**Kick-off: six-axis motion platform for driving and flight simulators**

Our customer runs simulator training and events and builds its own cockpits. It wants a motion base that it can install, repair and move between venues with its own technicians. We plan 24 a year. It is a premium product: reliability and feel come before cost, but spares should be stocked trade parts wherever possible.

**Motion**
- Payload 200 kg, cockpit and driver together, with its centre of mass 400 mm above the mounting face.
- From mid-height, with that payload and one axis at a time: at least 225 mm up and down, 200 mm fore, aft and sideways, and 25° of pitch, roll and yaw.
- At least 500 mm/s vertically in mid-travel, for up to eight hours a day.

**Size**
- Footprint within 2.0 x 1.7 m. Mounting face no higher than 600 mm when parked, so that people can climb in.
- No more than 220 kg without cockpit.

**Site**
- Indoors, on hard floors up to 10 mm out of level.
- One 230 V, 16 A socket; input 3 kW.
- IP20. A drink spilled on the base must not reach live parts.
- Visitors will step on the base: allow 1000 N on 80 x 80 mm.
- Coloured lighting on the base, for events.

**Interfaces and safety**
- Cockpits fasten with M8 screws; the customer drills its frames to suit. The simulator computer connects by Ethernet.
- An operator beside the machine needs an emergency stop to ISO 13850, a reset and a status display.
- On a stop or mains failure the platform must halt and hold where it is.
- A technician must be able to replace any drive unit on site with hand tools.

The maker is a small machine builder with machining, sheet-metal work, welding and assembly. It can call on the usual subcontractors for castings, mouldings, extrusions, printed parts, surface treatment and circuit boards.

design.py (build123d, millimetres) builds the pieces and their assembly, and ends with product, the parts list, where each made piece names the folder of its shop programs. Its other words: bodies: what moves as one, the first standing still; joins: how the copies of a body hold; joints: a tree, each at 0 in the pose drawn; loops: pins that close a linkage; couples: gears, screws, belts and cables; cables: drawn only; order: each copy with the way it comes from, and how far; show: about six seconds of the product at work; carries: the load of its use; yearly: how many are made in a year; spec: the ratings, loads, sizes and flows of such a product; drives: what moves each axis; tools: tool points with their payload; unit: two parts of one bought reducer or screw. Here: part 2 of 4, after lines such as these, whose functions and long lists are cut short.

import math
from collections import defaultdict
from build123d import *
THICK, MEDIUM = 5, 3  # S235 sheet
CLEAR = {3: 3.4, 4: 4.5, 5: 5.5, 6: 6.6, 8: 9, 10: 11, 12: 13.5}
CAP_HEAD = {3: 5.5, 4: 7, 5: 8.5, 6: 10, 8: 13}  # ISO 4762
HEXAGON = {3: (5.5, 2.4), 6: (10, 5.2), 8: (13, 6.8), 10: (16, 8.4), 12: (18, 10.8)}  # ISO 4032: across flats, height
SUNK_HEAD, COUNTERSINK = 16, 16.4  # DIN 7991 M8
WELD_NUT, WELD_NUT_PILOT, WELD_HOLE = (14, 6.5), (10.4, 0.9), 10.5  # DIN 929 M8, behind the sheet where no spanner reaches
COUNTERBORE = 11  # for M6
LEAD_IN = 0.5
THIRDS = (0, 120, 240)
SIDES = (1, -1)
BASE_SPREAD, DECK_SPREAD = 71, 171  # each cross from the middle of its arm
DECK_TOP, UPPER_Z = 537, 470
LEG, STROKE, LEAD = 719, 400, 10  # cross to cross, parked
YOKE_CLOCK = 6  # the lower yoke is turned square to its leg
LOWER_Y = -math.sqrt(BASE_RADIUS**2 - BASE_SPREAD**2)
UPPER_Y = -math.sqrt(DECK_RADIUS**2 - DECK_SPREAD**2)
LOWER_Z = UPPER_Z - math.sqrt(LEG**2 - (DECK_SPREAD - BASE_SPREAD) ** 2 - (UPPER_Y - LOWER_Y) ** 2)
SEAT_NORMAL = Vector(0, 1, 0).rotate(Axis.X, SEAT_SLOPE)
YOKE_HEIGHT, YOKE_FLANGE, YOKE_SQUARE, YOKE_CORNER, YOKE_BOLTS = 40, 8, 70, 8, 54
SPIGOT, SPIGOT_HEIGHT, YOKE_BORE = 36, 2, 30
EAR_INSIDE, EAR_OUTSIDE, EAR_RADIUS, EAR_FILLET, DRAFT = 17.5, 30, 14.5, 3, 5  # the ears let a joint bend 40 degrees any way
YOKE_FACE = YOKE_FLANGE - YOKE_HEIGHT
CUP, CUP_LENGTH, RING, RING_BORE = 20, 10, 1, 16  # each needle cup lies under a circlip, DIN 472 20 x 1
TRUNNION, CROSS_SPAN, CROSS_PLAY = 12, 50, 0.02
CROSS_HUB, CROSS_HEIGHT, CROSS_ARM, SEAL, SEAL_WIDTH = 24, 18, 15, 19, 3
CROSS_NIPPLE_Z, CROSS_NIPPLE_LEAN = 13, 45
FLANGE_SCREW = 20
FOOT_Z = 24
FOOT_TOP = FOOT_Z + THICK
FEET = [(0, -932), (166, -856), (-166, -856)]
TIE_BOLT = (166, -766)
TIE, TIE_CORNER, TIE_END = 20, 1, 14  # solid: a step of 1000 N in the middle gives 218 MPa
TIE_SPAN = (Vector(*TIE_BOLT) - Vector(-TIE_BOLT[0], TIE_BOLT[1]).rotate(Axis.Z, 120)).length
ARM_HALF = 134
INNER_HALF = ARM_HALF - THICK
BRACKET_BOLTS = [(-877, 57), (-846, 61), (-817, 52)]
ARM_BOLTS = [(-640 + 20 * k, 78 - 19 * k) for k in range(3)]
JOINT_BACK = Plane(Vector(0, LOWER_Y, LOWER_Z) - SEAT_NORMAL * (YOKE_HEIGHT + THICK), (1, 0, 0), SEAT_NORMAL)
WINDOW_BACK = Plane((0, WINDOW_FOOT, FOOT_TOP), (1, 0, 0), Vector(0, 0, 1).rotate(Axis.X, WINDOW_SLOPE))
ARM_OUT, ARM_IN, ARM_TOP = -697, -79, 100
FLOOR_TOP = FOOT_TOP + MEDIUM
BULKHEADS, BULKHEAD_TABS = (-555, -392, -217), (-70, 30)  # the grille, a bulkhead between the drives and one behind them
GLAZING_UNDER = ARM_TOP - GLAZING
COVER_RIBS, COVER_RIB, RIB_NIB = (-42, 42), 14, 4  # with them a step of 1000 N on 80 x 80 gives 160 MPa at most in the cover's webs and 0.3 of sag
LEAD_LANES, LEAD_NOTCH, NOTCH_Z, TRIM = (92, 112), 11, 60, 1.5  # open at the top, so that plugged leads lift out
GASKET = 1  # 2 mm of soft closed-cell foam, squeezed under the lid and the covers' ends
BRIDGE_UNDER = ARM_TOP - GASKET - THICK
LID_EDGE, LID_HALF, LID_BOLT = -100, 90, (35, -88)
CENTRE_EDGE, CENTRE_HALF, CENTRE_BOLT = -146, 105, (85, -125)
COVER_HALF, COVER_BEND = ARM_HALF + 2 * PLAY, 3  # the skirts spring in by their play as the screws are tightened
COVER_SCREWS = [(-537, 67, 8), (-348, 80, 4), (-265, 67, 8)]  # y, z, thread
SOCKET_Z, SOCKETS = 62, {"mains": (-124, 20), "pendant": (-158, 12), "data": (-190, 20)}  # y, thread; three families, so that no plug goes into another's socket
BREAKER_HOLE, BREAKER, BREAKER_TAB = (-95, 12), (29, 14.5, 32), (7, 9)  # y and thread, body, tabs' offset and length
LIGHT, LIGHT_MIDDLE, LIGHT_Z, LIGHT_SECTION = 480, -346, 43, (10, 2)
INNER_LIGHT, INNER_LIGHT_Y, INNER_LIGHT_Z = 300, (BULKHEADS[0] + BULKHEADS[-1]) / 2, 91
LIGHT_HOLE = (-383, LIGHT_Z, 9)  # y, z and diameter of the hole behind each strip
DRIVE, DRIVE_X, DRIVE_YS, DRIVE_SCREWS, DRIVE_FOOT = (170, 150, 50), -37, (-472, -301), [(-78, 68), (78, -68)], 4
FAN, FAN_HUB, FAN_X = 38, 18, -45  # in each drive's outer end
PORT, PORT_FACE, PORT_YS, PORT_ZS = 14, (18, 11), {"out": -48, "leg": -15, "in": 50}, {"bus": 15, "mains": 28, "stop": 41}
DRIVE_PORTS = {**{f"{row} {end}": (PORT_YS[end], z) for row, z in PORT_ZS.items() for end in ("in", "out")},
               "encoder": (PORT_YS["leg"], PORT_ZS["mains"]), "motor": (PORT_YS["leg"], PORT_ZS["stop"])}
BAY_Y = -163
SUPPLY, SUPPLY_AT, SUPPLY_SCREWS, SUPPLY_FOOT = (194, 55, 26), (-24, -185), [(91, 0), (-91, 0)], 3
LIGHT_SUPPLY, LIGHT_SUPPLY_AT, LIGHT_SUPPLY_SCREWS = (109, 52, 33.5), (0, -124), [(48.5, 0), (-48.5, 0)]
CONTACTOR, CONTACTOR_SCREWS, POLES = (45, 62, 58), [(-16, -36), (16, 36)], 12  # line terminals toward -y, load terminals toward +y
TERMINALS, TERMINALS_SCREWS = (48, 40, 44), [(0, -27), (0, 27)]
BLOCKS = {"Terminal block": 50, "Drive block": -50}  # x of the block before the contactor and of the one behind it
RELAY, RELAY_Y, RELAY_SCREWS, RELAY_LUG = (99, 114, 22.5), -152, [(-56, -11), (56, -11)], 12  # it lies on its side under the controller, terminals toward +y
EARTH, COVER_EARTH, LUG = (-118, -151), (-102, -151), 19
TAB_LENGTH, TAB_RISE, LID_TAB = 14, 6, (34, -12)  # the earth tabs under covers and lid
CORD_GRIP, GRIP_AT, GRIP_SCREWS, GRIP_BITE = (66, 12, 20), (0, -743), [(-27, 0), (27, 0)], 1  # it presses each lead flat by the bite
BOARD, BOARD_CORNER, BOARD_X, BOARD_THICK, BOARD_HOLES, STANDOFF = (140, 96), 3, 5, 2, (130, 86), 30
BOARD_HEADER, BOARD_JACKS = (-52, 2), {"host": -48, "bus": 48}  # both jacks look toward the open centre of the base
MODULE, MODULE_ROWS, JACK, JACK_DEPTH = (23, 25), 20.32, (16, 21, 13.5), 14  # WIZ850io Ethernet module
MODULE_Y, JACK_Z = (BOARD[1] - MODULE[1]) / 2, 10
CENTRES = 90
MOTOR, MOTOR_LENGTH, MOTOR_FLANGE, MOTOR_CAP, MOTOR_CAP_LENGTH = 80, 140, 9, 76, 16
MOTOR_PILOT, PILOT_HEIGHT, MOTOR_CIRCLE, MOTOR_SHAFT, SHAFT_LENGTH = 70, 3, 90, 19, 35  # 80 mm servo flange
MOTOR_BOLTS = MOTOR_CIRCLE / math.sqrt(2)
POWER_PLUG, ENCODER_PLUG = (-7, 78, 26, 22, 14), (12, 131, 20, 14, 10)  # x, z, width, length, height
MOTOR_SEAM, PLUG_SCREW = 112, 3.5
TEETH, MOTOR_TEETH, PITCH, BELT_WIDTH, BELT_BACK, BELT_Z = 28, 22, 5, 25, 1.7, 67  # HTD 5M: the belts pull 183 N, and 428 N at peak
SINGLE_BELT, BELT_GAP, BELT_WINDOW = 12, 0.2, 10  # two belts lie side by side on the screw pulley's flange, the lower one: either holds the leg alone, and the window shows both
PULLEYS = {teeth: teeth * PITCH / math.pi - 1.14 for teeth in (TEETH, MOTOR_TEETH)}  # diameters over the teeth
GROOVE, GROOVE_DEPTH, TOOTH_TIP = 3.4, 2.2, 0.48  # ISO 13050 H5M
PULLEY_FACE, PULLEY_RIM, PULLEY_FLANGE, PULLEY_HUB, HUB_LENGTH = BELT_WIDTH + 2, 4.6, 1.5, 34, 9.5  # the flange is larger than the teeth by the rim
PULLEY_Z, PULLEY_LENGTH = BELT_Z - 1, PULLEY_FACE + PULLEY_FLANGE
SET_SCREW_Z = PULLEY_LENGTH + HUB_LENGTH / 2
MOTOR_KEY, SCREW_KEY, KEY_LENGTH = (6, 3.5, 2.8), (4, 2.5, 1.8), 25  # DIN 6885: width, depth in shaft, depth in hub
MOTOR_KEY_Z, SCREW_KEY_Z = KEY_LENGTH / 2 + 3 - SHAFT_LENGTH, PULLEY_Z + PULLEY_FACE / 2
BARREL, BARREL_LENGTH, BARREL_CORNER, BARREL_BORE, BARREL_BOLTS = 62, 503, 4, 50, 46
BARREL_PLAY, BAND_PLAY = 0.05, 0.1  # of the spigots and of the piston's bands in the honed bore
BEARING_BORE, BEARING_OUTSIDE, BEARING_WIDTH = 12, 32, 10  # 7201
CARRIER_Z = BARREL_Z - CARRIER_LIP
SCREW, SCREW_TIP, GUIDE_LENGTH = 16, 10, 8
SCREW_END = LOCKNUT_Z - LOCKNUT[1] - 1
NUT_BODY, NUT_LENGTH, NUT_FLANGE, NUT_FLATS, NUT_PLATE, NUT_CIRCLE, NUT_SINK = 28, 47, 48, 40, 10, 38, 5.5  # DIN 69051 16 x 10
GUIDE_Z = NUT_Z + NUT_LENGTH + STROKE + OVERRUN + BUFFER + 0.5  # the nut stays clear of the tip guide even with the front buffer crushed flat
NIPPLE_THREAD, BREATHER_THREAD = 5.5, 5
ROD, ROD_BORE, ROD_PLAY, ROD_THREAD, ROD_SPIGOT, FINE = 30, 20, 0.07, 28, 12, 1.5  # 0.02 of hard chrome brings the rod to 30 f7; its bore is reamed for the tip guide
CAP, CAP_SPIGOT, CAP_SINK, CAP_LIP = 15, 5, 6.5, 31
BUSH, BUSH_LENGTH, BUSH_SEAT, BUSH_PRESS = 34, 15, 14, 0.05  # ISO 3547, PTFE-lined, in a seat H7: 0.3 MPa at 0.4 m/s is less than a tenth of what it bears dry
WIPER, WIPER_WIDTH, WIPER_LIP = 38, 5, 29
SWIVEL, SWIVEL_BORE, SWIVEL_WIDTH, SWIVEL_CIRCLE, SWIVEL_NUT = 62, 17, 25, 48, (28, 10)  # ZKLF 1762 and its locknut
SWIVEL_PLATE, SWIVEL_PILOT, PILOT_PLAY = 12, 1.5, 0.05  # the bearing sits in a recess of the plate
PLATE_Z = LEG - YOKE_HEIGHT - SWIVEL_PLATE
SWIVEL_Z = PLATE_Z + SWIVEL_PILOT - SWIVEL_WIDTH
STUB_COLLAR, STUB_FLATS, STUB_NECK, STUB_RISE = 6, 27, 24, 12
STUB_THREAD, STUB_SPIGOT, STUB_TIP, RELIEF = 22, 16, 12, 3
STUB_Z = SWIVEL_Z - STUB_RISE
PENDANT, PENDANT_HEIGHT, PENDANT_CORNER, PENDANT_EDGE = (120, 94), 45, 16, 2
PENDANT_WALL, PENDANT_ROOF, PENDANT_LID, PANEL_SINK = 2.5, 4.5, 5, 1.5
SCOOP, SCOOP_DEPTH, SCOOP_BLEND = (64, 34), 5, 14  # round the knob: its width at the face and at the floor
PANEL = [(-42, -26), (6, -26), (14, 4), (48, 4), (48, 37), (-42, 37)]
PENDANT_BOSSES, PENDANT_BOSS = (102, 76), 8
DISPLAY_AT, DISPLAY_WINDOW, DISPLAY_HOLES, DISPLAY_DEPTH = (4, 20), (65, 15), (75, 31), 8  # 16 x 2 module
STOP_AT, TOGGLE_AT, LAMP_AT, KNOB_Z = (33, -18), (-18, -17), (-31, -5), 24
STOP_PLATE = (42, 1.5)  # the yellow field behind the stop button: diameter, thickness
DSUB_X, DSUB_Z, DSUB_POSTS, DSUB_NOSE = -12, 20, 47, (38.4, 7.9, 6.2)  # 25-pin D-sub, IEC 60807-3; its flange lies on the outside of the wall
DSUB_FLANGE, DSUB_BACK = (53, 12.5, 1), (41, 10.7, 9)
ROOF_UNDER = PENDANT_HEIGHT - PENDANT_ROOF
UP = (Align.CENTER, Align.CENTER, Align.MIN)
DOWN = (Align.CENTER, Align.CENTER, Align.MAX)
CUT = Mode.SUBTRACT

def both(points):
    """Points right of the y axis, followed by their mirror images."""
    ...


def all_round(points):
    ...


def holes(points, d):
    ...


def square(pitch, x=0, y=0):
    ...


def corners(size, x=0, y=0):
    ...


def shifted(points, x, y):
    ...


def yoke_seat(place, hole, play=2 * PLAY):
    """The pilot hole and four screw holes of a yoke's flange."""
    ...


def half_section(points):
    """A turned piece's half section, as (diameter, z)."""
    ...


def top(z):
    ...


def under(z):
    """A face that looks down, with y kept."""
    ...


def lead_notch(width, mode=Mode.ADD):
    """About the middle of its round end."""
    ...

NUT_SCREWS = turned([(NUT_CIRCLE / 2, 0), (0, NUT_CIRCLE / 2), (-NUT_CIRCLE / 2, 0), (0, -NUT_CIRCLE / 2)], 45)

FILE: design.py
def make_front_cap():
    with BuildPart() as part:
        with BuildSketch():
            RectangleRounded(BARREL, BARREL, BARREL_CORNER)
        extrude(amount=CAP)
        Cylinder((BARREL_BORE - BARREL_PLAY) / 2, CAP_SPIGOT, align=DOWN)
        chamfer(part.edges().group_by(Axis.Z)[0] + part.edges().group_by(Axis.Z)[-1], LEAD_IN)
        revolve(half_section([(0, -CAP_SPIGOT), (BUSH + 2 * LEAD_IN, -CAP_SPIGOT), (BUSH, LEAD_IN - CAP_SPIGOT), (BUSH, BUSH_SEAT - CAP_SPIGOT), (CAP_LIP, BUSH_SEAT - CAP_SPIGOT),
                              (CAP_LIP, CAP - WIPER_WIDTH), (WIPER, CAP - WIPER_WIDTH), (WIPER, CAP - LEAD_IN), (WIPER + 2 * LEAD_IN, CAP), (0, CAP)]), mode=CUT)
        with Locations(top(CAP)), Locations(*square(BARREL_BOLTS)):
            CounterBoreHole(CLEAR[6] / 2, COUNTERBORE / 2, CAP_SINK)
    return part.part


STUB_SEAT = STUB_RISE + SWIVEL_WIDTH
STUB_TOP = STUB_SEAT + STUB_TIP
STUB_WAIST = SWIVEL_BORE - 1.4


def make_swivel_stub():
    """Its shoulder z = 0 bears on the rod."""
    root = STUB_THREAD - 2
    with BuildPart() as part:
        revolve(half_section([(0, -STUB_SPIGOT), (root, -STUB_SPIGOT), (STUB_THREAD, 1 - STUB_SPIGOT), (STUB_THREAD, -RELIEF), (root, -RELIEF), (root, 0), (ROD, 0), (ROD, STUB_COLLAR),
                              (STUB_NECK, STUB_COLLAR), (STUB_NECK, STUB_RISE), (SWIVEL_BORE, STUB_RISE), (SWIVEL_BORE, STUB_SEAT - 1), (STUB_WAIST, STUB_SEAT - 1), (STUB_WAIST, STUB_SEAT + 1),
                              (SWIVEL_BORE, STUB_SEAT + 1), (SWIVEL_BORE, STUB_TOP - 1), (SWIVEL_BORE - 2, STUB_TOP), (0, STUB_TOP)]))
        with GridLocations(STUB_FLATS + ROD, 0, 2, 1):
            Box(ROD, ROD, STUB_COLLAR, align=UP, mode=CUT)
    return part.part


SWIVEL_SCREWS = all_round([(0, -SWIVEL_CIRCLE / 2)])


def make_swivel_plate():
    with BuildPart() as part:
        with BuildSketch():
            RectangleRounded(YOKE_SQUARE, YOKE_SQUARE, YOKE_CORNER)
            yoke_seat(Location(), CLEAR[8], PILOT_PLAY)
            holes(SWIVEL_SCREWS, 6)
        extrude(amount=SWIVEL_PLATE)
        Cylinder((SWIVEL + PILOT_PLAY) / 2, SWIVEL_PILOT, align=UP, mode=CUT)
    return part.part


# ================================================================ Pendant and controller
def pendant_outline(inset=0.0, corner=PENDANT_CORNER):
    """A rounded rectangle whose front is scooped in round the knob."""
    (x, y), (mouth, floor) = [v / 2 - inset for v in PENDANT], [v / 2 for v in SCOOP]
    with BuildSketch() as outline:
        Polygon(*both([(floor, SCOOP_DEPTH - y), (mouth, -y), (x, -y), (x, y)]), align=None)
        blends = [v for v in outline.vertices() if abs(v.X) < x - 1]
        fillet([v for v in outline.vertices() if abs(v.X) > x - 1], corner - inset)
        fillet([v for v in outline.vertices() if any((v.center() - b.center()).length < 1e-3 for b in blends)], SCOOP_BLEND)
    return outline.sketch


KNOB_WALL = SCOOP_DEPTH - PENDANT[1] / 2


def make_pendant_shell():
    with BuildPart() as part:
        extrude(top(PENDANT_LID) * pendant_outline(), PENDANT_HEIGHT - PENDANT_LID, dir=(0, 0, 1))
        chamfer(part.edges().group_by(Axis.Z)[-1], PENDANT_EDGE)
        with BuildSketch():
            add(pendant_outline(PENDANT_WALL))
            holes(corners(PENDANT_BOSSES), PENDANT_BOSS)
        extrude(amount=ROOF_UNDER, mode=CUT)
        with BuildSketch(Plane.XY.offset(PENDANT_HEIGHT)) as panel:
            Polygon(*PANEL, align=None)
            fillet(panel.vertices(), 4)
        extrude(amount=-PANEL_SINK, mode=CUT)
        with Locations(top(ROOF_UNDER - DISPLAY_DEPTH)), Locations(*corners(DISPLAY_HOLES, *DISPLAY_AT)):
            Cylinder(3, DISPLAY_DEPTH, align=UP)
            Cylinder(0.85, DISPLAY_DEPTH - 1, align=UP, mode=CUT)
        with Locations(top(PENDANT_LID)), Locations(*corners(PENDANT_BOSSES)):
            Cylinder(1.15, 12, align=UP, mode=CUT)
        with BuildSketch(Plane.XY.offset(ROOF_UNDER)):
            with Locations(DISPLAY_AT):
                RectangleRounded(*DISPLAY_WINDOW, 1)
            for place, d in ((STOP_AT, 16.3), (TOGGLE_AT, 6.3), (LAMP_AT, 5.1)):
                with Locations(place):
                    Circle(d / 2)
        extrude(amount=PENDANT_ROOF, mode=CUT)
        with BuildSketch(Plane.XZ.offset(-KNOB_WALL)), Locations((0, KNOB_Z)):
            Circle(3.65)
        extrude(amount=-PENDANT_WALL, mode=CUT)
        with BuildSketch(Plane.XZ.offset(-PENDANT[1] / 2)), Locations((DSUB_X, DSUB_Z)):
            RectangleRounded(DSUB_BACK[0] + 0.6, DSUB_BACK[1] + 0.6, 2)
            with GridLocations(DSUB_POSTS, 0, 2, 1):
                Circle(CLEAR[3] / 2)
        extrude(amount=PENDANT_WALL, mode=CUT)
    return part.part


LID_PAD, LID_SINK = 2, 2.6


def make_pendant_lid():
    with BuildPart() as part:
        extrude(pendant_outline(), PENDANT_LID, dir=(0, 0, 1))
        with BuildSketch(Plane.XY.offset(PENDANT_LID)):
            add(pendant_outline(PENDANT_WALL + 0.4))
            add(pendant_outline(2 * PENDANT_WALL), mode=CUT)
            holes(corners(PENDANT_BOSSES), 2.5 * PENDANT_BOSS)
        extrude(amount=LID_PAD)
        with Locations(under(0)), Locations(*corners(PENDANT_BOSSES)):
            CounterBoreHole(CLEAR[3] / 2, 3.1, LID_SINK)
    return part.part


def make_stop_plate():
    """The button's collar clamps it on the shell."""
    with BuildPart() as part:
        Cylinder(STOP_PLATE[0] / 2, STOP_PLATE[1], align=UP)
        Hole(8.15)
    return part.part


def make_controller_board():
    with BuildPart() as part:
        with BuildSketch():
            RectangleRounded(*BOARD, BOARD_CORNER)
            holes(corners(BOARD_HOLES), 3.2)
        extrude(amount=BOARD_THICK)
    return part.part


# ================================================================ Bought parts
def hexagon(flats, height, z=0):
    with BuildSketch(Plane.XY.offset(z)) as outline:
        RegularPolygon(flats / 2, 6, major_radius=False)
    return extrude(outline.sketch, height, mode=Mode.PRIVATE)


def cap_screw(d, length):
    head = CAP_HEAD[d]
    with BuildPart() as part:
        revolve(half_section([(0, -length), (0.85 * d, -length), (d, 0.075 * d - length), (d, 0), (head, 0), (head, 0.9 * d), (head - 0.2 * d, d), (0, d)]))
        add(hexagon(0.78 * d, d, 0.45 * d), mode=CUT)
    return part.part


def sunk_screw(length, d=8):
    with BuildPart() as part:
        revolve(half_section([(0, -length), (0.8 * d, -length), (d, 0.1 * d - length), (d, (d - COUNTERSINK) / 2), (SUNK_HEAD, (SUNK_HEAD - COUNTERSINK) / 2), (SUNK_HEAD, 0), (0, 0)]))
        add(hexagon(5, 4, -3.5), mode=CUT)
    return part.part


def hex_bolt(d, length):
    with BuildPart() as part:
        add(hexagon(HEXAGON[d][0], 0.64 * d))
        Cylinder(d / 2, length, align=DOWN)
    return part.part


def tapping_screw(d, length):
    with BuildPart() as part:
        revolve(half_section([(0, -length), (0.2 * d, -length), (d, 0.8 * d - length), (d, 0), (1.9 * d, 0), (1.9 * d, 0.5 * d), (1.25 * d, 0.83 * d), (0, 0.83 * d)]))
    return part.part


def set_screw(d, length):
    with BuildPart() as part:
        revolve(half_section([(0, -length), (d - 1, -length), (d, 0.5 - length), (d, 0), (0, 0)]))
        add(hexagon(d / 2, 2, -2), mode=CUT)
    return part.part


def nut(d, flats=None, height=None):
    flats, height = HEXAGON[d] if flats is None else (flats, height)
    with BuildPart() as part:
        add(hexagon(flats, height))
        Hole(d / 2)
    return part.part


def weld_nut():
    """It stands on z = 0, its pilot in the sheet below."""
    with BuildPart() as part:
        add(hexagon(*WELD_NUT))
        Cylinder(WELD_NUT_PILOT[0] / 2, WELD_NUT_PILOT[1], align=DOWN)
        Hole(4)
    return part.part


def ring(bore, outside, width):
    with BuildPart() as part:
        Cylinder(outside / 2, width, align=UP)
        Hole(bore / 2)
    return part.part


def pin(d, length):
    with BuildPart() as part:
        Cylinder(d / 2, length, align=UP)
        chamfer(part.edges().filter_by(GeomType.CIRCLE), 0.4)
    return part.part


def turned_part(points):
    with BuildPart() as part:
        revolve(half_section(points))
    return part.part


def round_nut(d, outside, height):
    with BuildPart() as part:
        Cylinder(outside / 2, height, align=UP)
        with PolarLocations(outside / 2, 4):
            Box(4, 4, height, align=UP, mode=CUT)
        Hole(d / 2)
    return part.part


def parallel_key(width):
    with BuildPart() as part:
        with BuildSketch():
            SlotOverall(KEY_LENGTH, width)
        extrude(amount=width)
    return part.part


def key_seat(shaft, key, z):
    """The pocket for a parallel key on the +x side of a shaft."""
    with BuildSketch(Plane.YZ.offset(shaft / 2 - key[1])) as seat, Locations((0, z)):
        SlotOverall(KEY_LENGTH, key[0], rotation=90)
    extrude(seat.sketch, key[0], mode=CUT)


def ear_outline():
    """Round about the cross's centre, with drafted sides that blend into the flange."""
    touch = Vector(EAR_RADIUS, 0).rotate(Axis.Z, DRAFT)
    root = touch.X + (touch.Y - YOKE_FACE) * math.tan(math.radians(DRAFT))
    with BuildSketch() as outline:
        Polygon(*both([(touch.X, touch.Y), (root, YOKE_FACE), (root + 2 * EAR_FILLET, YOKE_FACE), (root + 2 * EAR_FILLET, YOKE_FACE - 1)]), align=None)
        fillet([v for v in outline.vertices() if abs(abs(v.X) - root) < 1e-3], EAR_FILLET)
        Circle(EAR_RADIUS)
    return outline.sketch


def yoke():
    """About the cross's centre, with the needle cups and circlips that lie in its ears."""
    seat = EAR_INSIDE + CUP_LENGTH
    with BuildPart() as part:
        with BuildSketch(Plane.XY.offset(YOKE_FACE)):
            RectangleRounded(YOKE_SQUARE, YOKE_SQUARE, YOKE_CORNER)
        extrude(amount=-YOKE_FLANGE, taper=DRAFT)
        for x in (EAR_INSIDE, -EAR_OUTSIDE):
            extrude(Plane.YZ.offset(x) * ear_outline(), EAR_OUTSIDE - EAR_INSIDE, dir=(1, 0, 0))
        with Locations(top(-YOKE_HEIGHT)):
            Cylinder((SPIGOT - PILOT_PLAY) / 2, SPIGOT_HEIGHT, align=DOWN)
            chamfer(part.edges().group_by(Axis.Z)[0], LEAD_IN)
            Cylinder(YOKE_BORE / 2, YOKE_HEIGHT, mode=CUT)
            with Locations(*square(YOKE_BOLTS)):
                Hole(CLEAR[8] / 2)
        Cylinder((TRUNNION + CROSS_PLAY) / 2, CROSS_SPAN + CROSS_PLAY, rotation=(0, 90, 0), mode=CUT)
        with Locations(*[Rot(0, side * 90, 0) * top(seat) for side in SIDES]):
            Cylinder(RING_BORE / 2, RING, align=UP, mode=CUT)
            with Locations(top(RING)):
                Cylinder(CUP / 2, EAR_OUTSIDE - seat, align=UP, mode=CUT)
    return part.part


def cross():
    """Forged in one piece, with a seal on each trunnion; its angled nipple feeds all four cups."""
    shoulder = EAR_INSIDE - CROSS_PLAY
    arm = [(0, 0), (CROSS_ARM, 0), (CROSS_ARM, shoulder - SEAL_WIDTH), (SEAL, shoulder - SEAL_WIDTH), (SEAL, shoulder), (TRUNNION, shoulder), (TRUNNION, CROSS_SPAN / 2), (0, CROSS_SPAN / 2)]
    trunnion, nipple = turned_part(arm), turned_part([(0, 0), (4.5, 0), (4.5, 6.5), (6.5, 8), (6.5, 9), (4, 11), (0, 11)])
    with BuildPart() as part:
        Cylinder(CROSS_HUB / 2, CROSS_HEIGHT)
        for angle in range(0, 360, 90):
            add(Rot(0, 0, angle) * Rot(0, 90, 0) * trunnion)
        add(hexagon(9, CROSS_NIPPLE_Z + 3))
        add(top(CROSS_NIPPLE_Z) * Rot(-CROSS_NIPPLE_LEAN, 0, 0) * nipple)
    return part.part


def pulley_teeth(teeth):
    outside = PULLEYS[teeth]
    with BuildSketch() as outline:
        Circle(outside / 2)
        with PolarLocations((outside + GROOVE) / 2 - GROOVE_DEPTH, teeth):
            Circle(GROOVE / 2, mode=CUT)
        fillet([v for v in outline.vertices() if abs(math.hypot(v.X, v.Y) - outside / 2) < 1e-3], TOOTH_TIP)
    return outline.sketch


def pulley(teeth, bore, key, hub=0):
    """Teeth from z = 0, then the flange, and a hub if it has one; the keyway lies on +x and the hub's set screw on +y."""
    length = PULLEY_LENGTH + hub
    with BuildPart() as part:
        extrude(pulley_teeth(teeth), PULLEY_FACE)
        with Locations(top(PULLEY_FACE)):
            Cylinder((PULLEYS[teeth] + PULLEY_RIM) / 2, PULLEY_FLANGE, align=UP)
        if hub:
            with Locations(top(PULLEY_FACE)):
                Cylinder(PULLEY_HUB / 2, length - PULLEY_FACE, align=UP)
            with Locations(top(SET_SCREW_Z) * Rot(-90, 0, 0)):
                Cylinder(2, PULLEY_HUB, align=UP, mode=CUT)
        revolve(half_section([(0, 0), (bore + 2 * LEAD_IN, 0), (bore, LEAD_IN), (bore, length), (0, length)]), mode=CUT)
        Box(bore / 2 + key[2], key[0], length, align=(Align.MIN, Align.CENTER, Align.MIN), mode=CUT)
    return part.part


def e_clip():
    with BuildPart() as part:
        Cylinder(8, 1, align=UP)
        Hole(4)
        Box(8, 6.5, 1, align=(Align.MIN, Align.CENTER, Align.MIN), mode=CUT)
    return part.part


FOOT, FOOT_DISC, FOOT_SOLE, FOOT_RIM, FOOT_STUD = 30, 26, 3, 7, 52
FOOT_NECK = FOOT_Z - HEXAGON[12][1] - 1


def foot_pad():
    """The rubber sole, vulcanised to the stud's disc."""
    return turned_part([(0, 0), (FOOT, 0), (FOOT, FOOT_RIM - 1), (FOOT - 2, FOOT_RIM), (FOOT_DISC, FOOT_RIM), (FOOT_DISC, FOOT_SOLE), (0, FOOT_SOLE)])


def foot_stud():
    return turned_part([(0, FOOT_SOLE), (FOOT_DISC, FOOT_SOLE), (FOOT_DISC, FOOT_RIM), (18, FOOT_NECK - 2), (18, FOOT_NECK), (12, FOOT_NECK), (12, FOOT_STUD - 1), (10, FOOT_STUD), (0, FOOT_STUD)])


def motor_shaft(play=0.0):
    """Shaft, magnet drum, brake disc and encoder disc."""
    steps = [(MOTOR_SHAFT, -SHAFT_LENGTH, 0), (20, 0, 18), (42, 18, 88), (17, 88, 98), (64, 98, 104), (9, 104, 128), (34, 128, 130)]
    grown = [(d + play, z + way * play / 2 * (1 if d > 30 else -1 if k > 1 or way > 0 and k else 0)) for k, (d, *ends) in enumerate(steps) for z, way in zip(ends, (-1, 1))]
    return half_section([(0, grown[0][1]), *grown, (0, grown[-1][1])])


def motor_stator():
    """Face at z = 0, plugs on +y."""
    body = MOTOR_LENGTH - MOTOR_CAP_LENGTH
    with BuildPart() as part:
        with BuildSketch() as flange:
            Rectangle(MOTOR, MOTOR)
            chamfer(flange.vertices(), 2.5)
            holes(square(MOTOR_BOLTS), CLEAR[6])
        extrude(amount=MOTOR_FLANGE)
        with BuildSketch(Plane.XY.offset(MOTOR_FLANGE)) as frame:
            Rectangle(MOTOR, MOTOR)
            chamfer(frame.vertices(), 18)
            holes(square(MOTOR_BOLTS), 13)
        extrude(amount=body - MOTOR_FLANGE)
        revolve(half_section([(0, body), (MOTOR_CAP - 2, body), (MOTOR_CAP - 2, body + 1), (MOTOR_CAP, body + 1), (MOTOR_CAP, MOTOR_LENGTH - 2), (MOTOR_CAP - 4, MOTOR_LENGTH), (0, MOTOR_LENGTH)]))
        with BuildSketch(Plane.XY.offset(MOTOR_SEAM)):  # the seam between frame and brake housing
            Rectangle(MOTOR, MOTOR)
            RectangleRounded(MOTOR - 1.2, MOTOR - 1.2, 20, mode=CUT)
        extrude(amount=0.8, mode=CUT)
        with Locations(top(MOTOR_LENGTH)), PolarLocations(MOTOR_CAP / 2 - 2, 4, 45):  # the encoder cap's screws, sunk in its rim
            Cylinder(4, 8, align=DOWN, mode=CUT)
            with Locations((-1, 0, -8)):
                Cylinder(2.5, 2.5, align=UP)
        Cylinder(MOTOR_PILOT / 2, PILOT_HEIGHT, align=DOWN)
        for x, z, width, length, _ in (POWER_PLUG, ENCODER_PLUG):
            with Locations((x, MOTOR / 2 - 4, z)):
                Box(width, 12, length)
                Box(width - 10, 18, length - 6)
        revolve(motor_shaft(0.1), mode=CUT)
    return part.part


def motor_rotor():
    with BuildPart() as part:
        revolve(motor_shaft())
        key_seat(MOTOR_SHAFT, MOTOR_KEY, MOTOR_KEY_Z)
    return part.part


OUTLET = 12


def motor_plug(size):
    """It stands on z = 0 over its socket; the lead leaves along +y."""
    width, length, height = size[2:]
    with BuildPart() as part:
        Box(width, length, height, align=UP)
        chamfer(part.edges().group_by(Axis.Z)[-1], 1.5)
        Box(width - 10, length - 6, 3, align=UP, mode=CUT)
        with Locations(top(height)), GridLocations(width - 7, length - 7, 2, 2 if length > 20 else 1):
            Cylinder(PLUG_SCREW / 2, 1.2, align=UP)
        with Locations(Pos(0, length / 2, height / 2) * Rot(-90, 0, 0)):
            Cylinder(height / 2 - 1.5, OUTLET, align=UP)
    return part.part


def belt_loop(rise=0.0):
    """Round both pulleys, at a height over their teeth."""
    screw, motor = [PULLEYS[teeth] / 2 + rise for teeth in (TEETH, MOTOR_TEETH)]
    lean = math.asin((screw - motor) / CENTRES)
    with BuildSketch() as loop:
        Polygon(*both([(r * math.cos(lean), y + r * math.sin(lean)) for r, y in ((screw, 0), (motor, CENTRES))]), align=None)
        Circle(screw)
        with Locations((0, CENTRES)):
            Circle(motor)
    return loop.sketch


def belt():  # its teeth lie in the pulleys' grooves and are left off
    with BuildPart() as part:
        extrude(belt_loop(BELT_BACK), SINGLE_BELT)
        extrude(belt_loop(), SINGLE_BELT, mode=CUT)
    return part.part


SCREW_SHOULDER = CARRIER_Z + 2 * BEARING_WIDTH
CLIP_Z = GUIDE_Z + GUIDE_LENGTH


def ball_screw():  # its ball track is left off
    with BuildPart() as part:
        revolve(half_section([(0, SCREW_END), (BEARING_BORE - 1, SCREW_END), (BEARING_BORE, SCREW_END + LEAD_IN), (BEARING_BORE, SCREW_SHOULDER), (SCREW, SCREW_SHOULDER), (SCREW, GUIDE_Z),
                              (SCREW_TIP, GUIDE_Z), (SCREW_TIP, CLIP_Z), (8, CLIP_Z), (8, CLIP_Z + 1.05), (SCREW_TIP, CLIP_Z + 1.05), (SCREW_TIP, CLIP_Z + 3), (0, CLIP_Z + 3)]))
        key_seat(BEARING_BORE, SCREW_KEY, SCREW_KEY_Z)
    return part.part


def ball_nut():
    with BuildPart() as part:
        with BuildSketch():
            Circle(NUT_FLANGE / 2)
            Rectangle(NUT_FLANGE, NUT_FLATS, mode=Mode.INTERSECT)
        extrude(amount=NUT_PLATE)
        Cylinder(NUT_BODY / 2, NUT_LENGTH, align=UP)
        Hole(SCREW / 2 + 0.05)
        with Locations(*[under(0) * Pos(p) for p in NUT_SCREWS]):
            CounterBoreHole(CLEAR[5] / 2, 4.5, NUT_SINK, NUT_PLATE)
    return part.part


def swivel_outer():
    with BuildPart() as part:
        revolve(half_section([(30.1, 0), (SWIVEL - 1, 0), (SWIVEL, 0.5), (SWIVEL, 4), (SWIVEL - 4, 4), (SWIVEL - 4, 7), (SWIVEL, 7), (SWIVEL, SWIVEL_WIDTH), (30.1, SWIVEL_WIDTH)]))
        with Locations(*SWIVEL_SCREWS):
            Hole(3.4)
    return part.part


def grease_nipple():
    with BuildPart() as part:
        revolve(half_section([(0, -NIPPLE_THREAD), (6, -NIPPLE_THREAD), (6, 3), (4.5, 3), (4.5, 5.5), (6.5, 7), (6.5, 8), (4, 10), (0, 10)]))
        add(hexagon(7, 3))
    return part.part


def breather():
    with BuildPart() as part:
        revolve(half_section([(0, -BREATHER_THREAD), (5, -BREATHER_THREAD), (5, 3), (7, 3), (6, 4), (0, 4.5)]))
        add(hexagon(8, 3))
    return part.part


def rod_bush():
    outside = BUSH + BUSH_PRESS
    return turned_part([(ROD, 0), (outside, 0), (outside, BUSH_LENGTH - LEAD_IN), (outside - 2 * LEAD_IN, BUSH_LENGTH), (ROD + 2 * LEAD_IN, BUSH_LENGTH), (ROD, BUSH_LENGTH - LEAD_IN)])


def wiper():
    """Its lip is drawn free, smaller than the rod."""
    return turned_part([(CAP_LIP, 0), (WIPER - 1, 0), (WIPER, LEAD_IN), (WIPER, WIPER_WIDTH), (WIPER_LIP, WIPER_WIDTH), (WIPER_LIP, WIPER_WIDTH - 0.5), (CAP_LIP, 2)])

def servo_drive():
    """Lying on its side, plugs toward +x; its fan blows along -y, toward the grille."""
    length, width, height = DRIVE
    with BuildPart() as part:
        Box(*DRIVE, align=UP)
        with Locations(*[(x, y, DRIVE_FOOT) for x, y in DRIVE_SCREWS]):
            Box(15, 15, height, align=UP, mode=CUT)
            Hole(CLEAR[4] / 2)
        with Locations((-30, 0, height)), GridLocations(8, 0, 9, 1):
            Box(4, width - 40, 6, mode=CUT)
        with BuildSketch(Plane.XZ.offset(width / 2)), Locations((FAN_X, height / 2)):
            Circle(FAN / 2)
            Circle(FAN_HUB / 2, mode=CUT)
        extrude(amount=-10, mode=CUT)
        with Locations(*[(length / 2, y, z) for y, z in DRIVE_PORTS.values()]):
            Box(2 * PORT, *PORT_FACE)
    return part.part


def footed_unit(size, screws, thread, foot):
    """A box on a foot plate that reaches out to its two screws."""
    reach = [max(size[k], 2 * abs(screws[0][k]) + 12) for k in (0, 1)]
    with BuildPart() as part:
        Box(*size, align=UP)
        Box(*reach, foot, align=UP)
        with Locations(*[(x, y, foot) for x, y in screws]):
            Box(12.5, 12.5, size[2], align=UP, mode=CUT)
            Hole(CLEAR[thread] / 2)
    return part.part


def safety_relay():
    with BuildPart() as part:
        Box(*RELAY, align=UP)
        for x, y in RELAY_SCREWS:
            with Locations((x, y)):
                Box(2 * abs(x) - RELAY[0] + 1, RELAY_LUG, DRIVE_FOOT, align=UP)
                Hole(CLEAR[4] / 2)
    return part.part


def ethernet_module():
    """It stands on its two pin rows; the jack's mouth looks along +y."""
    header, laminate = 2.5, 1.6
    with BuildPart() as part:
        with GridLocations(MODULE_ROWS, 0, 2, 1):
            Box(header, 15, header, align=UP)
        with Locations(top(header)):
            Box(*MODULE, laminate, align=UP)
        with Locations((0, (MODULE[1] - JACK[1]) / 2, header + laminate)):
            Box(*JACK, align=UP)
        with Locations((0, MODULE[1] / 2, JACK_Z)):
            Box(NETWORK_PLUG[0], 2 * JACK_DEPTH, NETWORK_PLUG[1], mode=CUT)
    return part.part


def light_strip(length):
    with BuildPart() as part:
        Box(length, LIGHT_SECTION[0], LIGHT_SECTION[1] / 2, align=UP)
        with GridLocations(12, 0, length // 12, 1):
            Box(5, 5, LIGHT_SECTION[1], align=UP)
    return part.part


SOCKET_DEPTH, SOCKET_FLOOR, SOCKET_RIM, PLUG_LENGTH = 22, 3, 11, 58
MAINS_PIN, MAINS_CIRCLE, MAINS_KEY, MAINS_LEAD = 2.5, 8, 2, 10
WALL_PLUG, WALL_PIN, WALL_PITCH = (37, 18, 56), (4.8, 19), 19  # CEE 7/7


def panel_socket(thread):
    """Flange on z = 0, mouth toward +z."""
    return turned_part([(0, -SOCKET_DEPTH), (thread - 3, -SOCKET_DEPTH), (thread - 3, -12), (thread, -12), (thread, 0), (thread + 6, 0), (thread + 6, 2), (thread, 2), (thread, SOCKET_RIM),
                        (thread - 4, SOCKET_RIM), (thread - 4, SOCKET_FLOOR), (0, SOCKET_FLOOR)])


def cable_plug(thread, tail):
    """For the socket of that thread; the lead leaves along +z, through a gland of the diameter tail."""
    nose, grip = thread - 4, thread + 4
    return turned_part([(0, SOCKET_FLOOR), (nose, SOCKET_FLOOR), (nose, SOCKET_RIM), (grip, SOCKET_RIM), (grip, 26), (thread + 1, 28), (thread + 1, 46), (tail, PLUG_LENGTH), (0, PLUG_LENGTH)])


def mains_contacts(mode):
    """Three pins and a key: they stand in the inlet's shroud, and the live lead has their sleeves."""
    with Locations(top(SOCKET_FLOOR)):
        with PolarLocations(MAINS_CIRCLE / 2, 3):
            Cylinder(MAINS_PIN / 2, SOCKET_RIM - SOCKET_FLOOR - 1, align=UP, mode=mode)
        with Locations((2 - SOCKETS["mains"][1] / 2, 0)):
            Box(MAINS_KEY, MAINS_KEY, SOCKET_RIM - SOCKET_FLOOR, align=UP, mode=mode)


def mains_socket():
    with BuildPart() as part:
        add(panel_socket(SOCKETS["mains"][1]))
        mains_contacts(Mode.ADD)
    return part.part


def mains_coupler():
    with BuildPart() as part:
        add(cable_plug(SOCKETS["mains"][1], MAINS_LEAD + 6))
        mains_contacts(CUT)
    return part.part


def wall_plug():
    """Its face is at z = 0; the lead leaves along +z."""
    outside, body, length = WALL_PLUG
    with BuildPart() as part:
        revolve(half_section([(0, 0), (outside, 0), (outside, body), (outside - 13, body + 8), (outside - 17, length - 14), (MAINS_LEAD + 4, length), (0, length)]))
        with GridLocations(0, WALL_PITCH, 1, 2):
            Cylinder(WALL_PIN[0] / 2, WALL_PIN[1], align=DOWN)
    return part.part


def data_socket():
    with BuildPart() as part:
        add(panel_socket(SOCKETS["data"][1]))
        with Locations(top(SOCKET_FLOOR)):
            Box(*NETWORK_PLUG[:2], JACK_DEPTH, align=DOWN, mode=CUT)
    return part.part


def data_plug():
    with BuildPart() as part:
        add(cable_plug(SOCKETS["data"][1], 11))
        with Locations(top(SOCKET_FLOOR)):
            Box(*NETWORK_PLUG[:2], JACK_DEPTH, align=DOWN)
    return part.part


NETWORK_PLUG = (11.7, 8, 21)


def network_plug():
    """The lead leaves along +z."""
    with BuildPart() as part:
        Box(*NETWORK_PLUG, align=UP)
        with Locations(top(NETWORK_PLUG[2])):
            Cone(4, 3, NETWORK_PLUG[2], align=UP)
    return part.part


def standoff():
    with BuildPart() as part:
        add(hexagon(5.5, STANDOFF))
        Cylinder(1.5, 4, align=DOWN)
        with Locations(top(STANDOFF)):
            Hole(1.5, 6)
    return part.part


def ring_terminal():
    with BuildPart() as part:
        Cylinder(4.5, 1, align=UP)
        Box(4, 10, 1, align=(Align.CENTER, Align.MIN, Align.MIN))
        with Locations((0, LUG - 5, 0)):
            Box(5, 10, 5, align=UP)
        Hole(2.15)
    return part.part


def earth_tab():
    """Its foot is welded to z = 0; the blade lies along +y."""
    with BuildPart() as part:
        Box(8, 8, 1, align=UP)
        with Locations((0, 3.6, 0)):
            Box(6.3, 0.8, TAB_RISE, align=UP)
        with Locations((0, 3.2, TAB_RISE)):
            Box(6.3, TAB_LENGTH - 3.2, 0.8, align=(Align.CENTER, Align.MIN, Align.CENTER))
    return part.part


def breaker():
    """Its body lies under z = 0, behind the wall; neck and reset button stand out."""
    with BuildPart() as part:
        Box(*BREAKER, align=DOWN)
        Cylinder(BREAKER_HOLE[1] / 2, 11, align=UP)
        Cylinder(3.5, 14, align=UP)
        with Locations(top(-BREAKER[2])), GridLocations(2 * BREAKER_TAB[0], 0, 2, 1):
            Box(0.8, 6.3, BREAKER_TAB[1], align=DOWN)
    return part.part


def grommet():
    """Its flange lies on z = 0; its neck is squeezed in the wall below."""
    hole = LIGHT_HOLE[2]
    return turned_part([(hole - 2, 1 - THICK), (hole, 1 - THICK), (hole + 0.4, 2 - THICK), (hole + 0.4, 0), (hole + 3, 0), (hole + 3, 1.5), (hole - 2, 1.5)])


def edge_trim():
    """It lines a notch of the grille and grips both its faces."""
    with BuildPart() as part:
        with BuildSketch():
            lead_notch(LEAD_NOTCH + 2 * TRIM)
            lead_notch(LEAD_NOTCH - 2 * TRIM, CUT)
        extrude(amount=MEDIUM / 2 + 1, both=True)
        with BuildSketch():
            lead_notch(LEAD_NOTCH + 2 * TRIM)
            lead_notch(LEAD_NOTCH, CUT)
        extrude(amount=MEDIUM / 2, both=True, mode=CUT)
    return part.part


def display():
    """Its glass is at z = 0."""
    with BuildPart() as part:
        Box(69, 24, DISPLAY_DEPTH, align=DOWN)
        with Locations(top(-DISPLAY_DEPTH)):
            Box(80, 36, 1.6, align=DOWN)
            with Locations(*corners(DISPLAY_HOLES)):
                Hole(1.25)
            with Locations((-15, 6, -1.6)):
                Box(40, 16, 4, align=DOWN)
    return part.part


def stop_button():
    return turned_part([(0, -32), (14, -32), (14, -14), (16, -14), (16, 0), (22, 0), (22, 4), (16, 4), (16, 13), (32, 15), (32, 24), (29, 27), (0, 28)])


def toggle_switch():
    with BuildPart() as part:
        revolve(half_section([(0, -3), (6, -3), (6, 5), (2.7, 5), (3.3, 13.5), (0, 14.8)]))
        with Locations(top(-3)):
            Box(13, 8, 10, align=DOWN)
            Box(10, 0.8, 15.1, align=DOWN)
    return part.part


def lamp():
    with BuildPart() as part:
        revolve(half_section([(0, 0), (5.8, 0), (5.8, 1), (5, 1), (5, 6.1), (3.6, 7.9), (0, 8.6)]))
        Box(3, 0.5, 4, align=DOWN)
    return part.part


def encoder():
    """Its body's face is at z = 0."""
    with BuildPart() as part:
        Box(12, 12, 8, align=DOWN)
        Cylinder(3.5, 7, align=UP)
        Cylinder(3, 20, align=UP)
    return part.part


def dsub_socket():
    """Its flange stands on z = 0, on the outside of the wall."""
    with BuildPart() as part:
        Box(*DSUB_FLANGE, align=UP)
        for (width, height, length), z, way in ((DSUB_NOSE, DSUB_FLANGE[2], 1), (DSUB_BACK, 0, -1)):
            with BuildSketch(Plane.XY.offset(z)):
                RectangleRounded(width, height, 2)
            extrude(amount=way * length)
        with GridLocations(DSUB_POSTS, 0, 2, 1):
            Hole(1.6)
    return part.part


def jack_post():
    with BuildPart() as part:
        add(hexagon(4.75, 5))
        Cylinder(1.5, 8, align=DOWN)
    return part.part


DSUB_HOOD = 48


def dsub_plug():
    """Fully mated, over the socket's flange at z = 0."""
    with BuildPart() as part:
        with BuildSketch(Plane.XZ):
            Polygon(*both([(28, DSUB_NOSE[2]), (28, 20), (17, 26), (9, 36), (5, 38), (5, DSUB_HOOD)]), align=None)
        extrude(amount=7.5, both=True)
        with BuildSketch(Plane.XY.offset(0.4)):
            RectangleRounded(DSUB_NOSE[0] + 1.5, DSUB_NOSE[1] + 1.5, 2.5)
            RectangleRounded(*DSUB_NOSE[:2], 2, mode=CUT)
        extrude(amount=DSUB_NOSE[2])
        with Locations(top(19)), GridLocations(DSUB_POSTS, 0, 2, 1):
            Cylinder(3, 22, align=UP)
    return part.part


# ================================================================ Places, bodies, joins and order of assembly
PLACES, BODIES, JOINS = defaultdict(list), defaultdict(list), []
X, Y, Z = Vector(1, 0, 0), Vector(0, 1, 0), Vector(0, 0, 1)


def at(point, z, x=None):
    return Plane(point, x_dir=x, z_dir=z).location


def spot(place, point):
    return (place * Pos(point)).position


def heading(place, way):
    return (spot(place, way) - place.position).normalized()


def listed(vector):
    return [round(v, 6) for v in vector]


def join(first, others, how):
    JOINS.extend([first, other, how] for other in others)


class Bench:
    """What is built together, in one frame: each copy's place and body, and the step that brings it in."""

    def __init__(self, name, body, frame=Location()):
        self.name, self.body, self.frame, self.steps = name, body, frame, []

    def enter(self, piece, place, body=None):
        PLACES[piece].append(self.frame * place)
        copy = f"{piece}-{len(PLACES[piece])}"
        BODIES[body or self.body].append(copy)
        return copy

    def step(self, copies, way, travel, then=(), **words):
        if then:
            words = {"path": [listed(heading(self.frame, way) * travel), *[listed(heading(self.frame, move) * move.length) for move in then]]}
        self.steps.append({"put": copies, **({"from": listed(heading(self.frame, way)), "travel": travel} if self.steps and not words else words)})

    def put(self, piece, *places, way=None, travel=40, body=None, **words):
        """Copies of a piece, each from its own +z unless a way is given."""
        batches = defaultdict(list)
        for place in places:
            batches[tuple(listed(way or heading(place, Z)))].append(self.enter(piece, place, body))
        for come, copies in batches.items():
            self.step(copies, come, travel, **words)
        return [copy for copies in batches.values() for copy in copies]

    def unit(self, parts, way, travel):
        """The parts of one bought unit, as (piece, place, body)."""
        copies = [self.enter(*part) for part in parts]
        self.step(copies, way, travel)
        return copies

    def aside(self, name, body=None, frame=None):
        return Bench(f"{self.name} {name}", body or self.body, frame or self.frame)

    def take(self, other, way, travel):
        self.steps.append({"group": other.name, "steps": other.steps})
        self.steps.append({"put": ["@" + other.name], **({"from": listed(heading(self.frame, way)), "travel": travel} if len(self.steps) > 1 else {})})


def on(face, points):
    return [face * Pos(p) for p in points]


def flat_on(z, points):
    return on(top(z), points)


def backs(z, points):
    """Screws that go in upward, through points of the plan."""
    return [Pos(x, y, z) * Rot(0, 180, 0) for x, y in points]


def upright(x, side=1):
    """The place of a 5 mm plate that stands lengthwise, from x outward."""
    return Plane.YZ.offset(x if side > 0 else -x - THICK).location


def sideways(x, side, points):
    return [at((side * x, y, z), X * side) for y, z in points]


LEGS = [(angle, side) for angle in THIRDS for side in SIDES]


class Leg:
    """The axes of one leg, in the frame of its arm."""

    def __init__(self, angle, side):
        self.number, self.angle, self.side, self.arm = LEGS.index((angle, side)) + 1, angle, side, Rot(0, 0, angle)
        self.low, self.high = Vector(side * BASE_SPREAD, LOWER_Y, LOWER_Z), Vector(side * DECK_SPREAD, UPPER_Y, UPPER_Z)
        self.along = (self.high - self.low).normalized()
        self.low_pin = X.rotate(Axis((0, 0, 0), SEAT_NORMAL), -side * YOKE_CLOCK)
        self.low_swing, self.high_swing = self.low_pin.cross(self.along).normalized(), X.cross(self.along).normalized()
        self.barrel = at(self.low, self.along, self.low_swing.cross(self.along))
        self.swivel = at(self.low, self.along, self.high_swing.cross(self.along))
        self.low_cross = at(self.low, self.low_pin.cross(self.low_swing), self.low_pin)
        self.high_cross = at(self.high, self.high_swing.cross(X), X)
        self.parts = {}

    def body(self, name):
        return f"{name} {self.number}"


LEG_AXES = {key: Leg(*key) for key in LEGS}
YOKE_SCREWS = flat_on(YOKE_FACE, square(YOKE_BOLTS))


def bolt_flange(bench, yoke, piece=f"Screw M8x{FLANGE_SCREW}", aside=20, away=None, body=None):
    """Screws or nuts come in sideways between a joint's flanges. A nut is held there while its screw is driven from behind; for a screw, the joint's other half is swung aside."""
    for side in SIDES:
        pair = [yoke * p for p in YOKE_SCREWS if side * p.position.X > 0]
        bench.put(piece, *pair, travel=FLANGE_SCREW + 1, then=[heading(yoke, X * side) * aside, (away or heading(yoke, -Y)) * 150], body=body)


def with_nuts(bench, name, piece, place, nuts, way, travel):
    """A plate whose nuts are projection-welded to it before it goes in."""
    plate = bench.aside(name)
    copy, = plate.put(piece, place)
    join(copy, plate.put("Weld nut", *nuts, travel=10), "weld")
    bench.take(plate, way, travel)
    return copy


def behind(yoke):
    """The places of the nuts or screw heads behind the plate that a yoke is bolted to."""
    return [yoke * p for p in backs(-YOKE_HEIGHT - THICK, square(YOKE_BOLTS))]


def inside_wall(side, points):
    return [at((side * INNER_HALF, y, z), X * -side, Y) for y, z in points]


def low_yoke(side):
    return at(LEG_AXES[0, side].low, SEAT_NORMAL, LEG_AXES[0, side].low_pin)


def high_yoke(side):
    return at(LEG_AXES[0, side].high, -SEAT_NORMAL, X)


def weld_arm(bench, first):
    box = bench.aside("box")
    floor, = box.put("Arm floor", top(FOOT_TOP))
    bulkheads = [box.put(piece, Plane.XZ.offset(-y - MEDIUM / 2).location, way=Z, travel=20)[0] for piece, y in zip(("Grille", "Bulkhead", "Bulkhead"), BULKHEADS)]
    walls = [with_nuts(box, name, piece, upright(INNER_HALF, side), inside_wall(side, ARM_BOLTS), X * side, 20)
             for name, side, piece in (("right wall", 1, "Arm wall"), ("left wall", -1, "Socket wall" if first else "Arm wall"))]
    bridge, = box.put("Bridge", top(BRIDGE_UNDER), travel=20)
    join(floor, bulkheads + walls, "weld")  # MAG stitch welds between plates throughout
    for wall in walls:
        join(wall, [*bulkheads, bridge], "weld")
    return box, walls, bulkheads[0]


def weld_bracket(bench):
    bracket = bench.aside("bracket")
    joint, = bracket.put("Joint plate", JOINT_BACK.location)
    join(joint, bracket.put("Weld nut", *behind(low_yoke(1)), *behind(low_yoke(-1)), way=-SEAT_NORMAL, travel=10), "weld")
    rib, = bracket.put("Bracket rib", Plane.YZ.offset(-THICK / 2).location, way=-SEAT_NORMAL)
    sides = [with_nuts(bracket, "right side", "Bracket side", upright(INNER_HALF), inside_wall(1, BRACKET_BOLTS), X, 40)]
    window, = bracket.put("Window plate", WINDOW_BACK.location, way=-X, travel=20)
    sides += [with_nuts(bracket, "left side", "Bracket side", upright(INNER_HALF, -1), inside_wall(-1, BRACKET_BOLTS), -X, 40)]
    foot, = bracket.put("Foot plate", top(FOOT_Z), way=-Z)
    join(joint, [rib, *sides], "weld")
    join(window, [joint, *sides], "weld")
    join(foot, [rib, joint, window, *sides], "weld")
    return bracket


def add_feet(bench, points):
    for k, point in enumerate(points):
        foot = bench.aside(f"foot {k + 1}")
        foot.unit([("Foot pad", Pos(point)), ("Foot stud", Pos(point))], Z, 0)
        foot.put("Nut M12", Pos(*point, FOOT_Z - HEXAGON[12][1]), travel=45)
        bench.take(foot, -Z, 40)
    bench.put("Nut M12", *flat_on(FOOT_TOP, points), travel=30)


def add_tie(bench):
    place = Pos(*TIE_BOLT, FOOT_Z - TIE / 2) * Rot(0, 0, 60) * Pos(TIE_SPAN / 2, 0)
    ends = [place * Pos(side * TIE_SPAN / 2, 0) for side in SIDES]
    bench.put("Tie rod", place, way=-Z, travel=20)
    bench.put("Washer M10", *[end * top(TIE / 2 + THICK) for end in ends])
    bench.put("Bolt M10x20", *[end * top(TIE / 2 + THICK + 2) for end in ends])


def screw_down(bench, piece, x, y, screws, screw, foot, **way):
    copy, = bench.put(piece, Pos(x, y, FLOOR_TOP), **(way or {"travel": 80}))
    bench.put(screw, *flat_on(FLOOR_TOP + foot, shifted(screws, x, y)), travel=70)
    return copy


def socket_place(name):
    return at((-ARM_HALF, SOCKETS[name][0], SOCKET_Z), -X)


def module_place(name):
    return Pos(BOARD_X + BOARD_JACKS[name], BAY_Y + MODULE_Y, BOARD_TOP)


def jack_place(name):
    return module_place(name) * at((0, MODULE[1] / 2 - JACK_DEPTH, JACK_Z), Y, X)


BREAKER_AT = at((-INNER_HALF, BREAKER_HOLE[0], SOCKET_Z), -X, Z)
BOARD_TOP = FLOOR_TOP + STANDOFF + BOARD_THICK


def fit_electrics(bench, angle, walls, grille):
    join(grille, bench.put("Edge trim", *[at((x, BULKHEADS[0], NOTCH_Z), -Y, X) for x in LEAD_LANES], way=Z, travel=55), "press")
    for piece, rise in (("Toothed washer", 0), ("Earth terminal", 0.5), ("Screw M4x8", 1.5)):  # the washer bites through the coat
        bench.put(piece, *flat_on(FLOOR_TOP + rise, [EARTH, COVER_EARTH]))
    for y in DRIVE_YS:
        screw_down(bench, "Servo drive", DRIVE_X, y, DRIVE_SCREWS, "Screw M4x8", DRIVE_FOOT)
    if angle == 0:
        for name, (_, thread) in SOCKETS.items():
            bench.put(f"{name.capitalize()} socket", socket_place(name))
            bench.put(f"Panel nut M{thread}", socket_place(name) * under(-THICK), travel=20)
        bench.put("Breaker", BREAKER_AT, path=[[20, 0, 0], [50, 70, 0], [0, 0, 90]])
        bench.put("Breaker nut", BREAKER_AT * top(THICK), travel=15)
        bench.put("Safety relay", Pos(BOARD_X, RELAY_Y, FLOOR_TOP), path=[[0, 0, 26], [0, 135, 0], [0, 0, 90]])
        bench.put("Screw M4x8", *flat_on(FLOOR_TOP + DRIVE_FOOT, shifted(RELAY_SCREWS, BOARD_X, RELAY_Y)), travel=70)
        posts = corners(BOARD_HOLES, BOARD_X, BAY_Y)
        bench.put("Standoff", *flat_on(FLOOR_TOP, posts))
        controller = bench.aside("controller")
        board, = controller.put("Controller board", Pos(BOARD_X, BAY_Y, FLOOR_TOP + STANDOFF))
        modules = controller.put("Ethernet module", *map(module_place, BOARD_JACKS), travel=20)
        join(board, modules, "solder")
        bench.take(controller, Z, 70)
        bench.put("Screw M3x6", *flat_on(BOARD_TOP, posts))
        for name, module in zip(BOARD_JACKS, modules):
            join(module, bench.put("Network plug", jack_place(name), travel=75, then=[Z * 90]), "press")  # pushed in, then held by its latch
    elif angle == 120:
        screw_down(bench, "Light supply", *LIGHT_SUPPLY_AT, LIGHT_SUPPLY_SCREWS, "Screw M3x6", SUPPLY_FOOT, travel=10, then=[Y * -20, Z * 70])
        screw_down(bench, "Power supply", *SUPPLY_AT, SUPPLY_SCREWS, "Screw M3x6", SUPPLY_FOOT)
    else:
        screw_down(bench, "Contactor", 0, BAY_Y, CONTACTOR_SCREWS, "Screw M4x8", DRIVE_FOOT)
        for piece, x in BLOCKS.items():
            screw_down(bench, piece, x, BAY_Y, TERMINALS_SCREWS, "Screw M4x8", DRIVE_FOOT)
    bench.put("Cord grip", Pos(*GRIP_AT, FOOT_TOP))
    bench.put("Screw M4x25", *flat_on(FOOT_TOP + CORD_GRIP[2], shifted(GRIP_SCREWS, *GRIP_AT)))
    for side, wall in zip(SIDES, walls):
        join(wall, bench.put("Grommet", at((side * INNER_HALF, *LIGHT_HOLE[:2]), X * -side), travel=10, then=[Z * 80]), "press")
        join(wall, bench.put("Side light", at((side * ARM_HALF, LIGHT_MIDDLE, LIGHT_Z), X * side, Y), travel=10), "glue")
    join(walls[0], bench.put("Inner light", at((INNER_HALF, INNER_LIGHT_Y, INNER_LIGHT_Z), -X, Y), travel=1, then=[Z * 20]), "glue")


COVER_TAB = Pos(*COVER_EARTH, ARM_TOP) * Rot(0, 180, 0)
CENTRE_TAB = Rot(0, 0, 240) * Pos(*LID_TAB, ARM_TOP) * Rot(180, 0, 0)


def with_tab(bench, piece, tab, glazed=False):
    cover = bench.aside(piece.lower())
    copy, = cover.put(piece, top(ARM_TOP))
    join(copy, cover.put("Earth tab", tab, travel=50), "weld")
    if glazed:
        ribs = bench.put("Cover rib", *[Plane.YZ.offset(x - THICK / 2).location for x in COVER_RIBS], way=Z, travel=30)
        join(*cover.put("Glazing", top(GLAZING_UNDER), way=-Z, travel=50), [copy, *ribs], "glue")
    bench.take(cover, Z, 60)


def build_base(main):
    centre, = main.put("Centre plate", top(FOOT_Z))
    join(centre, main.put("Weld nut", *backs(FOOT_Z, all_round(both([CENTRE_BOLT]))), travel=10), "weld")
    add_feet(main, [(0, 0)])
    arms = {angle: Bench(f"arm {angle // 120 + 1}", "base", Rot(0, 0, angle)) for angle in THIRDS}
    walls, grilles = {}, {}
    for angle, arm in arms.items():
        arm.steps = main.steps
        box, walls[angle], grilles[angle] = weld_arm(arm, angle == 0)
        arm.take(box, Z, 80)
        arm.put("Screw M8x16", *flat_on(FLOOR_TOP, both([CENTRE_BOLT])))
        for side in SIDES:
            arm.put("Cheek", upright(ARM_HALF, side), way=X * side)
            arm.put("Screw M8x16", *sideways(ARM_HALF + THICK, side, ARM_BOLTS))
        arm.take(weld_bracket(arm), -Y, 240)
        for side in SIDES:
            arm.put("Screw M8x16", *sideways(ARM_HALF + THICK, side, BRACKET_BOLTS))
        add_feet(arm, FEET)
    for angle, arm in arms.items():
        add_tie(arm)
        fit_electrics(arm, angle, walls[angle], grilles[angle])
        join(f"Bridge-{angle // 120 + 1}", arm.put("Gasket", top(ARM_TOP - GASKET), travel=30), "glue")
    with_tab(main, "Centre lid", CENTRE_TAB)
    main.put("Screw M8x10", *flat_on(ARM_TOP + MEDIUM, all_round(both([LID_BOLT]))))
    for arm in arms.values():
        with_tab(arm, "Arm cover", COVER_TAB, glazed=True)
        for side in SIDES:
            for y, z, thread in COVER_SCREWS:
                arm.put("Screw M8x10" if thread == 8 else "Screw M4x8", *sideways(COVER_HALF + MEDIUM, side, [(y, z)]))
    return arms


def fit_key(bench, middle, shaft, key, body):
    bench.put(f"Key {key[0]}x{key[0]}", middle * at((shaft / 2 - key[1], 0, 0), X, Z), travel=10, body=body)


def build_head(bench, leg):
    """Stub, swivel bearing and upper joint. The locknut is tightened and locked while it stands free, before the plate covers it."""
    rod, swivel, yoke = leg.body("rod"), leg.body("swivel"), at((0, 0, LEG), Z, Y)
    head = bench.aside("head", swivel)
    head.put("Swivel stub", top(STUB_Z), body=rod)
    head.frame = leg.arm * leg.swivel
    head.unit([("Swivel outer", top(SWIVEL_Z)), ("Swivel inner", top(SWIVEL_Z), rod)], Z, 45)
    head.put("Swivel locknut", top(SWIVEL_Z + SWIVEL_WIDTH), body=rod)
    head.put("Swivel plate", top(PLATE_Z))
    head.put("Screw M6x35", *backs(SWIVEL_Z, SWIVEL_SCREWS))
    head.frame = leg.arm
    head.unit([("Yoke", leg.swivel * yoke), ("Cross", leg.high_cross, leg.body("upper cross")), ("Yoke", high_yoke(leg.side), "deck")], leg.along, 40)
    head.frame = leg.arm * leg.swivel
    head.put("Screw M8x30", *backs(PLATE_Z, square(YOKE_BOLTS)), travel=60)
    bolt_flange(head, yoke, piece="Nut M8")
    return head
